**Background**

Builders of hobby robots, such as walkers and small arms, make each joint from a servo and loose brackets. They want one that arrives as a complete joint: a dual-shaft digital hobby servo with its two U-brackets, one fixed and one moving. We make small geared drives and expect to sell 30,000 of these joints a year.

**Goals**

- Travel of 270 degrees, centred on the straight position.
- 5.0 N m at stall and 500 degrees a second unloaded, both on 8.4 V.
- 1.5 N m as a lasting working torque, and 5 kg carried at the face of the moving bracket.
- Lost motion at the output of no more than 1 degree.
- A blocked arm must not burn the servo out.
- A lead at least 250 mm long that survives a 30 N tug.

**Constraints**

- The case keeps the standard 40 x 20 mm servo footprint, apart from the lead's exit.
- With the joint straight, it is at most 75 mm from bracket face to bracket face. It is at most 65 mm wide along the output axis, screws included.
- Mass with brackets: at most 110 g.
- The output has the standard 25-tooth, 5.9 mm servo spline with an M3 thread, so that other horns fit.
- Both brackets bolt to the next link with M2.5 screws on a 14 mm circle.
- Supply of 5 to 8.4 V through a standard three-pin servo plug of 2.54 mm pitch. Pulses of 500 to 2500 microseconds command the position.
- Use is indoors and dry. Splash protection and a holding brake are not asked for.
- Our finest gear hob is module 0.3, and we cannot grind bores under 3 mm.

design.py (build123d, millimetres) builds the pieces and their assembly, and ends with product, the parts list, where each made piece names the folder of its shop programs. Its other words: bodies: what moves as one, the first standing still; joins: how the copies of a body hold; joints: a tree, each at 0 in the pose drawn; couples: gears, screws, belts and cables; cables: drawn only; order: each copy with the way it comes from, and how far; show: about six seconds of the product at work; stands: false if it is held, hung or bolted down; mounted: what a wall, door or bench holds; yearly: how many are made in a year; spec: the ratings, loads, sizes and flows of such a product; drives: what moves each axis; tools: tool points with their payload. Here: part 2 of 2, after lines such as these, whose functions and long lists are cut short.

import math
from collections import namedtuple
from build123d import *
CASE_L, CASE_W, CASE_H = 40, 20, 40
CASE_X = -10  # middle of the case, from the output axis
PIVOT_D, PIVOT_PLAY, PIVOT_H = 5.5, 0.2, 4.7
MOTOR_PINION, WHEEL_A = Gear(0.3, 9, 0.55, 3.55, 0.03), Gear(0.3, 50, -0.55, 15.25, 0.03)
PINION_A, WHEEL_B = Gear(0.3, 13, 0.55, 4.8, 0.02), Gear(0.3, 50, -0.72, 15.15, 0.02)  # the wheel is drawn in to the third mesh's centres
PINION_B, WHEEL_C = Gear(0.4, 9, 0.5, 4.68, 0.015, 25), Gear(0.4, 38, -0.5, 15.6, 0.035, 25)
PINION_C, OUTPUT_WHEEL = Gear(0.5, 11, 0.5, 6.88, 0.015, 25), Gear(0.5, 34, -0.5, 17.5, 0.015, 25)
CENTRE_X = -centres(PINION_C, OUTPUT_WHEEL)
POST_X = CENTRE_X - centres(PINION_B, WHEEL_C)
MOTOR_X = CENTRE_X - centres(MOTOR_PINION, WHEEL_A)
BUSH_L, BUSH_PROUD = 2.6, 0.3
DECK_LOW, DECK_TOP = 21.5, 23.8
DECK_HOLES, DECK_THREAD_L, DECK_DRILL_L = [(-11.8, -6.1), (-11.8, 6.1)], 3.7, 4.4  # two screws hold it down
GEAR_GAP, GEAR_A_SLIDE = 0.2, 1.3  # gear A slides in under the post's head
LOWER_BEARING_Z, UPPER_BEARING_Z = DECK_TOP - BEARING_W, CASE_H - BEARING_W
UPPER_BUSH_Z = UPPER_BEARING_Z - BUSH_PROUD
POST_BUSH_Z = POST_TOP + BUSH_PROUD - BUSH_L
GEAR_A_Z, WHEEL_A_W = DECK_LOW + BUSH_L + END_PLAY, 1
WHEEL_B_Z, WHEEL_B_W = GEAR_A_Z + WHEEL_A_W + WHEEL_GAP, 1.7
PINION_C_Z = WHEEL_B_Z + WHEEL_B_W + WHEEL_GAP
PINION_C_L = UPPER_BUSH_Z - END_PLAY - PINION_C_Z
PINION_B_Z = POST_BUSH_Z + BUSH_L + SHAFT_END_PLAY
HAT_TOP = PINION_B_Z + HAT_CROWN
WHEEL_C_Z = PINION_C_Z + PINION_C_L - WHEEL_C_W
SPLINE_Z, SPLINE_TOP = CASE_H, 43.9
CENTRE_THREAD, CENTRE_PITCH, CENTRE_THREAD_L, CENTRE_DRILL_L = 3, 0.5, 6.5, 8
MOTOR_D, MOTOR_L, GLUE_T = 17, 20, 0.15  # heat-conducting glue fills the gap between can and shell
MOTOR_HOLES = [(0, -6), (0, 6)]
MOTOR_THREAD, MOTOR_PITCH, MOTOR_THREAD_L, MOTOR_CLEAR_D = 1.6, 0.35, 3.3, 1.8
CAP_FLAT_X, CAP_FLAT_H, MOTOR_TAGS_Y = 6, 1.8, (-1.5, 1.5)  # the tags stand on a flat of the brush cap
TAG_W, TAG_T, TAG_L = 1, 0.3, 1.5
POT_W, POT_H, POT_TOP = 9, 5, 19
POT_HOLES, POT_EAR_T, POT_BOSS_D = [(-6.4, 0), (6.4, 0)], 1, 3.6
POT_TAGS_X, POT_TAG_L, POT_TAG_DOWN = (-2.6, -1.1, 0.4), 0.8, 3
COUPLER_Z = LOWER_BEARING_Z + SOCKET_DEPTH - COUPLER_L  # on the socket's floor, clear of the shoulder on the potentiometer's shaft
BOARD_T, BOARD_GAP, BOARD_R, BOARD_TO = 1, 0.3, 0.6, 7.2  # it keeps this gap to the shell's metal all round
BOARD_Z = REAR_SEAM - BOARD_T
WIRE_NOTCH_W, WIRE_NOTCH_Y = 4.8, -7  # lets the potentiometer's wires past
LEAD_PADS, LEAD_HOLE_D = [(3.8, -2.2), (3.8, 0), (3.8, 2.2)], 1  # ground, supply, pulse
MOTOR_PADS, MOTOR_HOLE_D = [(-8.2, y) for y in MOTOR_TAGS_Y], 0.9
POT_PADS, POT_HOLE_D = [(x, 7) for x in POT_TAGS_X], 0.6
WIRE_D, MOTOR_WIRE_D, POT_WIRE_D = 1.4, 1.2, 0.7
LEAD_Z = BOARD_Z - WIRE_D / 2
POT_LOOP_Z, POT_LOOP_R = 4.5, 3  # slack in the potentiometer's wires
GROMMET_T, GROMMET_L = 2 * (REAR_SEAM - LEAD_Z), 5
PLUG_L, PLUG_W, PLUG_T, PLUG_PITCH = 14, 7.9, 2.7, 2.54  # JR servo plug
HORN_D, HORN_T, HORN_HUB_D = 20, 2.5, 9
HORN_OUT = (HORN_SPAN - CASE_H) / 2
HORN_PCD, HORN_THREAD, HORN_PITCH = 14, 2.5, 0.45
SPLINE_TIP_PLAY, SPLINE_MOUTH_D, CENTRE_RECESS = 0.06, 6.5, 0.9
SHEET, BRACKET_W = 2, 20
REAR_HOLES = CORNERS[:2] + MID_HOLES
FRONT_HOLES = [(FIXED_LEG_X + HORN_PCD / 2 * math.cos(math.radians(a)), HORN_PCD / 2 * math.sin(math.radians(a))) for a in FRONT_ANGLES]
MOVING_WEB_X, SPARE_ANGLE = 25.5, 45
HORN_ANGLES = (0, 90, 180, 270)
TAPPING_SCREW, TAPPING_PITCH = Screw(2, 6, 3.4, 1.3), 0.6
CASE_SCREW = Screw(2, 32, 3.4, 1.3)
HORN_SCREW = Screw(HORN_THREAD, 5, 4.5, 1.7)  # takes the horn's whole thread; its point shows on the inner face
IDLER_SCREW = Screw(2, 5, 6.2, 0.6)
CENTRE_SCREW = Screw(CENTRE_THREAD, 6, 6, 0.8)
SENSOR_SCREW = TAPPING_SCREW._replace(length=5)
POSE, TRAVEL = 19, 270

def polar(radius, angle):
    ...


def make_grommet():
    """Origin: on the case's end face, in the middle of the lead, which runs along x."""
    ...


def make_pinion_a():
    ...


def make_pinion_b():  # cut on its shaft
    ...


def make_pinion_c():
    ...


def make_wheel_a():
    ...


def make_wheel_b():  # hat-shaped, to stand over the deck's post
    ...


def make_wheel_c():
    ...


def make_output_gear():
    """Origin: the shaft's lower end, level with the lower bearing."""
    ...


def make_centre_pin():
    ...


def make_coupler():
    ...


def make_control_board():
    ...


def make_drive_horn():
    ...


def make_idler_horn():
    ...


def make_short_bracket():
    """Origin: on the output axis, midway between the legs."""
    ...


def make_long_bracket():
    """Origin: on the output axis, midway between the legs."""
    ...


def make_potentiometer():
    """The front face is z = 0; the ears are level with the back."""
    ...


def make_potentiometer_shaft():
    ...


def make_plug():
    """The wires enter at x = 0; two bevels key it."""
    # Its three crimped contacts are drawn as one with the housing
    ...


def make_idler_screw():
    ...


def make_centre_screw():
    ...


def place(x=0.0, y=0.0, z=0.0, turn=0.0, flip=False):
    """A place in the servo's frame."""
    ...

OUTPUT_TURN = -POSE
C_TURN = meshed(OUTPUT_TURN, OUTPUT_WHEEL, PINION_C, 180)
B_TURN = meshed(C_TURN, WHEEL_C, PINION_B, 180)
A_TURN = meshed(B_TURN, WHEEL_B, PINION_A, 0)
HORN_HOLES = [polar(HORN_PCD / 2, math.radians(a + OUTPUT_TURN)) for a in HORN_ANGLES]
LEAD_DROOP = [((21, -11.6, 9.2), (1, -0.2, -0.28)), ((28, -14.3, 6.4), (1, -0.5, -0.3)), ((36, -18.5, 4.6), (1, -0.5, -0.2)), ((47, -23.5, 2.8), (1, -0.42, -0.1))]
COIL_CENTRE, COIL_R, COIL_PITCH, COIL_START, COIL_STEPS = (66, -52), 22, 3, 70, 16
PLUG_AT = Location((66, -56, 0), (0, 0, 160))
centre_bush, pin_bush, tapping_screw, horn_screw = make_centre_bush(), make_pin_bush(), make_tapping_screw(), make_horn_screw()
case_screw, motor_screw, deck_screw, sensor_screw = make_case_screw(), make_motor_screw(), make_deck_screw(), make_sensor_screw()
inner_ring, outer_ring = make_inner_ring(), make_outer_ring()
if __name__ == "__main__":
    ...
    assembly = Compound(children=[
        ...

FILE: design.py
        place(POST_X, 0, POST_BUSH_Z) * pin_bush,  # Pin bush-1
        place(POST_X, 0, UPPER_BUSH_Z + BUSH_L, flip=True) * pin_bush,  # Pin bush-2
        place(CENTRE_X, 0, DECK_LOW) * make_centre_pin(),  # Centre pin-1
        place(CENTRE_X, 0, GEAR_A_Z, A_TURN) * make_wheel_a(),  # Wheel A-1
        place(CENTRE_X, 0, GEAR_A_Z, A_TURN) * make_pinion_a(),  # Pinion A-1
        place(POST_X, 0, WHEEL_B_Z, B_TURN) * make_wheel_b(),  # Wheel B-1
        place(POST_X, 0, PINION_B_Z, B_TURN) * make_pinion_b(),  # Pinion B-1
        place(CENTRE_X, 0, WHEEL_C_Z, C_TURN) * make_wheel_c(),  # Wheel C-1
        place(CENTRE_X, 0, PINION_C_Z + PINION_C_L, C_TURN, flip=True) * make_pinion_c(),  # Pinion C-1
        place(0, 0, LOWER_BEARING_Z, OUTPUT_TURN) * make_output_gear(),  # Output gear-1
        *[place(0, 0, z) * inner_ring for z in (LOWER_BEARING_Z, UPPER_BEARING_Z)],  # Bearing inner ring
        *[place(0, 0, z) * outer_ring for z in (LOWER_BEARING_Z, UPPER_BEARING_Z)],  # Bearing outer ring
        place(0, 0, COUPLER_Z, OUTPUT_TURN) * make_coupler(),  # Coupler-1
        place(0, 0, POT_TOP) * make_potentiometer(),  # Potentiometer-1
        place(0, 0, POT_TOP, OUTPUT_TURN) * make_potentiometer_shaft(),  # Potentiometer shaft-1
        *[place(x, y, POT_TOP - POT_H, flip=True) * sensor_screw for x, y in POT_HOLES],  # Sensor screw
        place(0, 0, BOARD_Z) * make_control_board(),  # Control board-1
        place(CASE_X + CASE_L / 2, 0, LEAD_Z) * make_grommet(),  # Grommet-1
        PLUG_AT * make_plug(),  # Plug-1
        place(0, 0, CASE_H / 2) * make_short_bracket(),  # Short bracket-1
        *[place(x, y, -SHEET, flip=True) * tapping_screw for x, y in REAR_HOLES],  # Tapping screw
        *[place(x, y, CASE_H + SHEET) * tapping_screw for x, y in FRONT_HOLES],  # Tapping screw
        place(0, 0, CASE_H + HORN_OUT, OUTPUT_TURN, flip=True) * make_drive_horn(),  # Drive horn-1
        place(0, 0, CASE_H + HORN_OUT - CENTRE_RECESS) * make_centre_screw(),  # Centre screw-1
        place(0, 0, -HORN_OUT, OUTPUT_TURN) * make_idler_horn(),  # Idler horn-1
        place(0, 0, -PIVOT_H, flip=True) * make_idler_screw(),  # Idler screw-1
        place(0, 0, CASE_H / 2, OUTPUT_TURN) * make_long_bracket(),  # Long bracket-1
        *[place(x, y, CASE_H + HORN_OUT + SHEET) * horn_screw for x, y in HORN_HOLES],  # Horn screw
        *[place(x, y, -HORN_OUT - SHEET, flip=True) * horn_screw for x, y in HORN_HOLES],  # Horn screw
    ])


# ---------------------------------------------------------------- Product

def spot(x, y, z):
    """A point of the servo's frame in the product's."""
    return list(place(x, y, z).position)


def heading(x, y, z):
    return [x, z, -y]


def wire(d, colour, points):
    return {"d": d, "finish": f"{colour} plastic", "through": [["case", list(at), list(way)] for at, way in points]}


def lead_core(k, colour):
    """One core of the lead, from the board to the plug; k is -1, 0 or 1."""
    (pad_x, pad_y), end_x, out = LEAD_PADS[k + 1], CASE_X + CASE_L / 2, (1, 0, 0)
    points = [(spot(pad_x, pad_y, LEAD_Z), out)]
    points += [(spot(x, k * WIRE_D, LEAD_Z), out) for x in (BOARD_TO, end_x + GROMMET_L)]
    points += [((x, y, z - k * WIRE_D), way) for (x, y, z), way in LEAD_DROOP]
    for step in range(COIL_STEPS):
        angle = math.radians(COIL_START - 45 * step)
        x, y = polar(COIL_R - COIL_PITCH * step / 8, angle)
        points.append(((COIL_CENTRE[0] + x, COIL_CENTRE[1] + y, (1.5 - k) * WIRE_D), (math.sin(angle), -math.cos(angle), 0)))
    entry = PLUG_AT * Location((0, k * PLUG_PITCH, PLUG_T / 2))
    return wire(WIRE_D, colour, points + [(entry.position, entry.x_axis.direction)])


def motor_wire(k, colour):
    pad_x, y = MOTOR_PADS[k]
    low, bend = DECK_LOW - MOTOR_L + CAP_FLAT_H / 2, 3.2 * MOTOR_WIRE_D
    along, up = heading(1, 0, 0), heading(0, 0, 1)
    return wire(MOTOR_WIRE_D, colour, [(spot(MOTOR_X + CAP_FLAT_X + TAG_L, y, low), along), (spot(pad_x - bend, y, low), along),
                                       (spot(pad_x, y, low + bend), up), (spot(pad_x, y, BOARD_Z), up)])


def pot_wire(k, colour):
    """Down through the board's notch, and in a loop behind the board to its hole."""
    (x, pad_y), notch_y, tag_z, bend = POT_PADS[k], WIRE_NOTCH_Y - POT_WIRE_D, POT_TOP - POT_TAG_DOWN, POT_LOOP_R
    down, across, up = heading(0, 0, -1), heading(0, 1, 0), heading(0, 0, 1)
    return wire(POT_WIRE_D, colour, [
        (spot(x, -POT_W / 2 - POT_TAG_L, tag_z), heading(0, -1, 0)), (spot(x, notch_y, tag_z - bend), down),
        (spot(x, notch_y, POT_LOOP_Z + bend), down), (spot(x, notch_y + bend, POT_LOOP_Z), across),
        (spot(x, pad_y - bend, POT_LOOP_Z), across), (spot(x, pad_y, POT_LOOP_Z + bend), up), (spot(x, pad_y, BOARD_Z), up)])


def made(name, material, finish, **more):
    return {name: {"folder": name.lower().replace(" ", "_"), "material": material, "finish": finish, **more}}


def screw_thread(size, pitch):
    return [{"male": True, "d": size.d, "pitch": pitch, "from": [0, 0, 0], "to": [0, 0, -size.length]}]


def tapped(d, pitch, places, start, end):
    return [{"male": False, "d": d, "pitch": pitch, "from": [x, y, start], "to": [x, y, end]} for x, y in places]


def copies(name, first, last):
    return [f"{name}-{k}" for k in range(first, last + 1)]


def hinge(name, x, z, **more):
    return {"name": name, "type": "hinge", "on": "case", "moves": more.pop("moves", name), "at": spot(x, 0, z), "axis": REAR, **more}


def mesh(follows, drive, pinion, wheel, between):
    return {"follows": follows, "drive": drive, "ratio": -wheel.teeth / pinion.teeth, "between": between}


def put(names, way=None, travel=20):
    return {"put": [names] if isinstance(names, str) else names, **({"from": way, "travel": travel} if way else {})}


FRONT, REAR = [0, 1, 0], [0, -1, 0]
OUTWARD = [math.cos(math.radians(POSE)), 0, math.sin(math.radians(POSE))]
HORN_THREADS = tapped(HORN_THREAD, HORN_PITCH, [polar(HORN_PCD / 2, math.radians(a)) for a in HORN_ANGLES], 0, HORN_T)
GEAR_STEEL, TOUGH_STEEL = "case-hardening steel 16MnCr5", "alloy steel 42CrMo4"
MOTOR = ("coreless brushed DC motor 1720, 8.4 V, 1.05 ohm, 3.37 mNm per A, 23300 rpm, 24 mNm at 7.2 A, "
         "5 W continuous in a heat sink, 155 C winding, bonded NdFeB magnet of 0.6 T, 1.5 mm shaft with a flat")
POT = "servo potentiometer 5 kOhm, 320 degree track, endless"
BEARING = "ball bearing 686A open 6x13x3.5, static rating 440 N"

product = {
    "name": "Dual-shaft digital robot servo, 45 kg cm, 270 degrees, with U-brackets",
    "yearly": 30000,
    "pieces": {
        **made("Middle shell", "aluminium 6063-T6", "#0a9be6 anodised aluminium",
               threads=tapped(MOTOR_THREAD, MOTOR_PITCH, DECK_HOLES, DECK_LOW, DECK_LOW - DECK_THREAD_L)),
        **made("Front cover", "PA6-GF30", "black plastic"),
        **made("Rear cover", "PA6-GF30", "black plastic"),
        **made("Gear deck", "PA6-GF30", "black plastic"),
        **made("Grommet", "rubber EPDM", "black rubber"),
        **made("Motor pinion", TOUGH_STEEL, "steel"),
        **made("Wheel A", TOUGH_STEEL, "steel"),
        **made("Pinion A", TOUGH_STEEL, "steel"),
        **made("Wheel B", TOUGH_STEEL, "steel"),
        **made("Pinion B", GEAR_STEEL, "steel"),
        **made("Wheel C", GEAR_STEEL, "steel"),
        **made("Pinion C", GEAR_STEEL, "steel"),
        **made("Output gear", GEAR_STEEL, "steel",  # the moulding powder is the like grade 8620
               threads=tapped(CENTRE_THREAD, CENTRE_PITCH, [(0, 0)], SPLINE_TOP - LOWER_BEARING_Z, SPLINE_TOP - LOWER_BEARING_Z - CENTRE_THREAD_L)),
        **made("Centre pin", "bearing steel 100Cr6", "steel"),
        **made("Centre bush", "brass C360", "brass"),
        **made("Pin bush", "brass C360", "brass"),
        **made("Coupler", "acetal (POM)", "white plastic"),
        **made("Control board", "FR4", "green plastic"),
        **made("Drive horn", "aluminium 6061-T6", "aluminium", threads=HORN_THREADS),
        **made("Idler horn", "aluminium 6061-T6", "aluminium", threads=HORN_THREADS),
        **made("Short bracket", "aluminium 7075-T6", "aluminium"),
        **made("Long bracket", "aluminium 7075-T6", "aluminium"),
        "Motor stator": {"bought": MOTOR, "material": "steel", "finish": "zinc steel", "grams": 14.5,
                         "threads": tapped(MOTOR_THREAD, MOTOR_PITCH, MOTOR_HOLES, 0, -MOTOR_THREAD_L)},
        "Motor rotor": {"bought": MOTOR, "material": "steel", "finish": "copper", "grams": 2.8},
        "Potentiometer": {"bought": POT, "material": "PBT-GF30", "finish": "dark grey plastic", "grams": 1},
        "Potentiometer shaft": {"bought": POT, "material": "brass", "finish": "brass", "grams": 0.2},
        "Bearing inner ring": {"bought": BEARING, "material": "bearing steel 100Cr6", "finish": "steel", "grams": 0.6},
        "Bearing outer ring": {"bought": BEARING, "material": "bearing steel 100Cr6", "finish": "steel", "grams": 1.3},
        "Plug": {"bought": "JR servo plug, 3 pins at 2.54 mm, crimped on the lead", "material": "PA6", "finish": "black plastic", "grams": 0.5},
        "Case screw": {"bought": "cross pan head tapping screw PB 2x32", "material": "steel", "finish": "blackened steel",
                       "threads": screw_thread(CASE_SCREW, -TAPPING_PITCH)},
        "Tapping screw": {"bought": "cross pan head tapping screw PB 2x6", "material": "steel", "finish": "chrome",
                          "threads": screw_thread(TAPPING_SCREW, -TAPPING_PITCH)},
        "Idler screw": {"bought": "cross wafer head tapping screw CB 2x5", "material": "steel", "finish": "blackened steel",
                        "threads": screw_thread(IDLER_SCREW, -TAPPING_PITCH)},
        "Horn screw": {"bought": "cross pan head screw JIS B1111 M2.5x5 with locking patch", "material": "steel", "finish": "chrome",
                       "threads": screw_thread(HORN_SCREW, HORN_PITCH)},
        "Sensor screw": {"bought": "cross pan head tapping screw PB 2x5", "material": "steel", "finish": "chrome",
                         "threads": screw_thread(SENSOR_SCREW, -TAPPING_PITCH)},
        "Centre screw": {"bought": "cross wafer head screw CM3x6 with locking patch", "material": "steel", "finish": "blackened steel",
                         "threads": screw_thread(CENTRE_SCREW, CENTRE_PITCH)},
        "Motor screw": {"bought": "ISO7045 M1.6x5"},  # this and the next are bought with a locking patch
        "Deck screw": {"bought": "ISO7045 M1.6x4"},
    },
    "bodies": {
        "case": ["Middle shell-1"],
        "arm": ["Output gear-1", *copies("Bearing inner ring", 1, 2), "Coupler-1", "Potentiometer shaft-1",
                "Drive horn-1", "Centre screw-1", "Idler horn-1", "Long bracket-1", *copies("Horn screw", 1, 8)],
        "gear C": ["Pinion C-1", "Wheel C-1"],
        "gear B": ["Pinion B-1", "Wheel B-1"],
        "gear A": ["Pinion A-1", "Wheel A-1"],
        "rotor": ["Motor rotor-1", "Motor pinion-1"],
    },
    "joins": [  # each wheel is keyed to its pinion by the teeth, the motor pinion and the coupler by flats; the case shuts all of them in
        ["Motor pinion-1", "Motor rotor-1", "press"],
        *[[f"Pinion {gear}-1", f"Wheel {gear}-1", "press"] for gear in "ABC"],
        *[[f"{piece}-{k}", seat, "press"] for piece in ("Centre bush", "Pin bush", "Bearing outer ring")
          for k, seat in ((1, "Gear deck-1"), (2, "Front cover-1"))],
        ["Motor stator-1", "Middle shell-1", "glue"],  # heat-conducting silicone, 1 W per m K: the shell is the motor's heat sink
        ["Coupler-1", "Potentiometer shaft-1", "press"],
        ["Coupler-1", "Output gear-1", "press"],
    ],
    "joints": [
        hinge("output", 0, CASE_H / 2, moves="arm", range=[-TRAVEL / 2 - POSE, TRAVEL / 2 - POSE]),
        hinge("gear C", CENTRE_X, WHEEL_C_Z),
        hinge("gear B", POST_X, HAT_TOP),
        hinge("gear A", CENTRE_X, GEAR_A_Z + WHEEL_A_W),
        hinge("rotor", MOTOR_X, DECK_LOW),
    ],
    "couples": [
        mesh("gear C", "output", PINION_C, OUTPUT_WHEEL, ["Pinion C-1", "Output gear-1"]),
        mesh("gear B", "gear C", PINION_B, WHEEL_C, ["Pinion B-1", "Wheel C-1"]),
        mesh("gear A", "gear B", PINION_A, WHEEL_B, ["Pinion A-1", "Wheel B-1"]),
        mesh("rotor", "gear A", MOTOR_PINION, WHEEL_A, ["Motor pinion-1", "Wheel A-1"]),
    ],
    # Four greased meshes (0.92) and three plain bearings (0.85) pass 0.78: 24 mN m x 279 x 0.78 = 5.2 N m at stall, with lead and bridge in series.
    # 23,300 rpm / 279 = 500 degrees a second. 1.5 N m heats the winding with 2.7 W when held and 4.4 W when lifted, through the glue into the shell.
    "drives": [{"joint": "output", "by": ["Motor stator-1", "Motor rotor-1"], "rated": 1.5, "peak": 5.0, "speed": 500, "brake": False}],
    "tools": [{"on": "Long bracket-1", "at": spot(*polar(MOVING_WEB_X + SHEET, math.radians(OUTPUT_TURN)), CASE_H / 2), "payload_kg": 5}],
    # Supply rail: 5 to 8.4 V, 7.2 A at stall, from the plug by the red and brown 22 AWG cores to J1 and the fuse F1; it feeds bridge, gate driver and regulator.
    # Logic rail: 4 V, 10 mA, from the regulator U2; it feeds the controller U1, the thermistor and the potentiometer.
    # Pulse, 500 to 2500 microseconds: from the plug by the orange core to J1 and on to U1.
    # Motor: H-bridge Q1 to Q4 (12 A each) behind the gate driver U3, by two 24 AWG wires from J2. Equal inputs brake it; none shorts the supply.
    # Potentiometer: both ends and the wiper by three wires to J3; the wiper is filtered and goes to U1's converter.
    # Overload: U1 reads the shunt R1 and cuts back to 2.1 A after a second at stall (later at a smaller overload), which also spares the plug's 3 A contacts.
    # Heat: the PTC thermistor RT1 beside the motor's pocket goes to U1; at about 85 C it disables U3 by itself, and under 75 C it enables it.
    # It has no holding brake or stop button: cutting the supply stops it.
    # The lead comes with its grommet and is soldered to the board first; the other five wires are soldered on the board's open rear face.
    "cables": [
        lead_core(-1, "#4a2018"), lead_core(0, "#d01818"), lead_core(1, "#f08a14"),
        motor_wire(0, "red"), motor_wire(1, "black"),
        pot_wire(0, "red"), pot_wire(1, "white"), pot_wire(2, "black"),
    ],
    "order": [
        put("Middle shell-1"),
        {"group": "motor", "steps": [put(["Motor stator-1", "Motor rotor-1"]), put("Motor pinion-1", FRONT)]},
        {"group": "deck", "steps": [
            put("Gear deck-1"), put(["Centre bush-1", "Pin bush-1"], FRONT), put(["Bearing outer ring-1", "Bearing inner ring-1"], FRONT),
            put("@motor", REAR), put(copies("Motor screw", 1, 2), FRONT),
            put(["Potentiometer-1", "Potentiometer shaft-1"], REAR), put(copies("Sensor screw", 1, 2), REAR, 30)]},
        put("@deck", FRONT, 35), put(copies("Deck screw", 1, 2), FRONT),
        *[{"group": f"gear {gear}", "steps": [put(f"Wheel {gear}-1"), put(f"Pinion {gear}-1", way)]} for gear, way in zip("ABC", (FRONT, FRONT, REAR))],
        {"put": ["@gear A"], "path": [[GEAR_A_SLIDE, 0, 0], [0, 20, 0]]},
        put("Centre pin-1", FRONT),
        {"group": "output", "steps": [put("Output gear-1"), put("Coupler-1", REAR)]},
        put("@gear B", FRONT), put("@output", FRONT), put("@gear C", FRONT),
        {"group": "front", "steps": [
            put("Front cover-1"), put(["Centre bush-2", "Pin bush-2"], REAR), put(["Bearing outer ring-2", "Bearing inner ring-2"], REAR)]},
        put("@front", FRONT, 25),
        put("Control board-1", REAR), put("Grommet-1", REAR),
        put("Rear cover-1", REAR),
        put(copies("Case screw", 1, 4), FRONT, 45),
        put("Plug-1", [0, 0, 1]),
        put("Short bracket-1", [-1, 0, 0], 30),
        put(copies("Tapping screw", 1, 4), REAR), put(copies("Tapping screw", 5, 7), FRONT),
        put("Drive horn-1", FRONT), put("Centre screw-1", FRONT), put("Idler horn-1", REAR), put("Idler screw-1", REAR),
        put("Long bracket-1", OUTWARD, 40),
        put(copies("Horn screw", 1, 4), FRONT), put(copies("Horn screw", 5, 8), REAR),
    ],
    "show": [
        {"move": {"output": TRAVEL / 2 - POSE}, "seconds": 1.5},
        {"move": {"output": 90 - POSE}, "seconds": 0.8},
        {"move": {"output": 45 - POSE}, "seconds": 0.8},
        {"move": {"output": -POSE}, "seconds": 0.8},
        {"move": {"output": 90 - POSE}, "seconds": 1.1},
        {"move": {"output": 0}, "seconds": 1},
    ],
    "stands": False,
    "mounted": ["Short bracket-1"],
    "spec": {
        "grams": 90,
        "volts": 8.4,
        "loads": [{"joint": "output", "newton_metres": 5.0}],
        "mates": [["Output gear-1", "M3"], ["Drive horn-1", f"PCD {HORN_PCD}"], ["Idler horn-1", f"PCD {HORN_PCD}"]],
    },
}
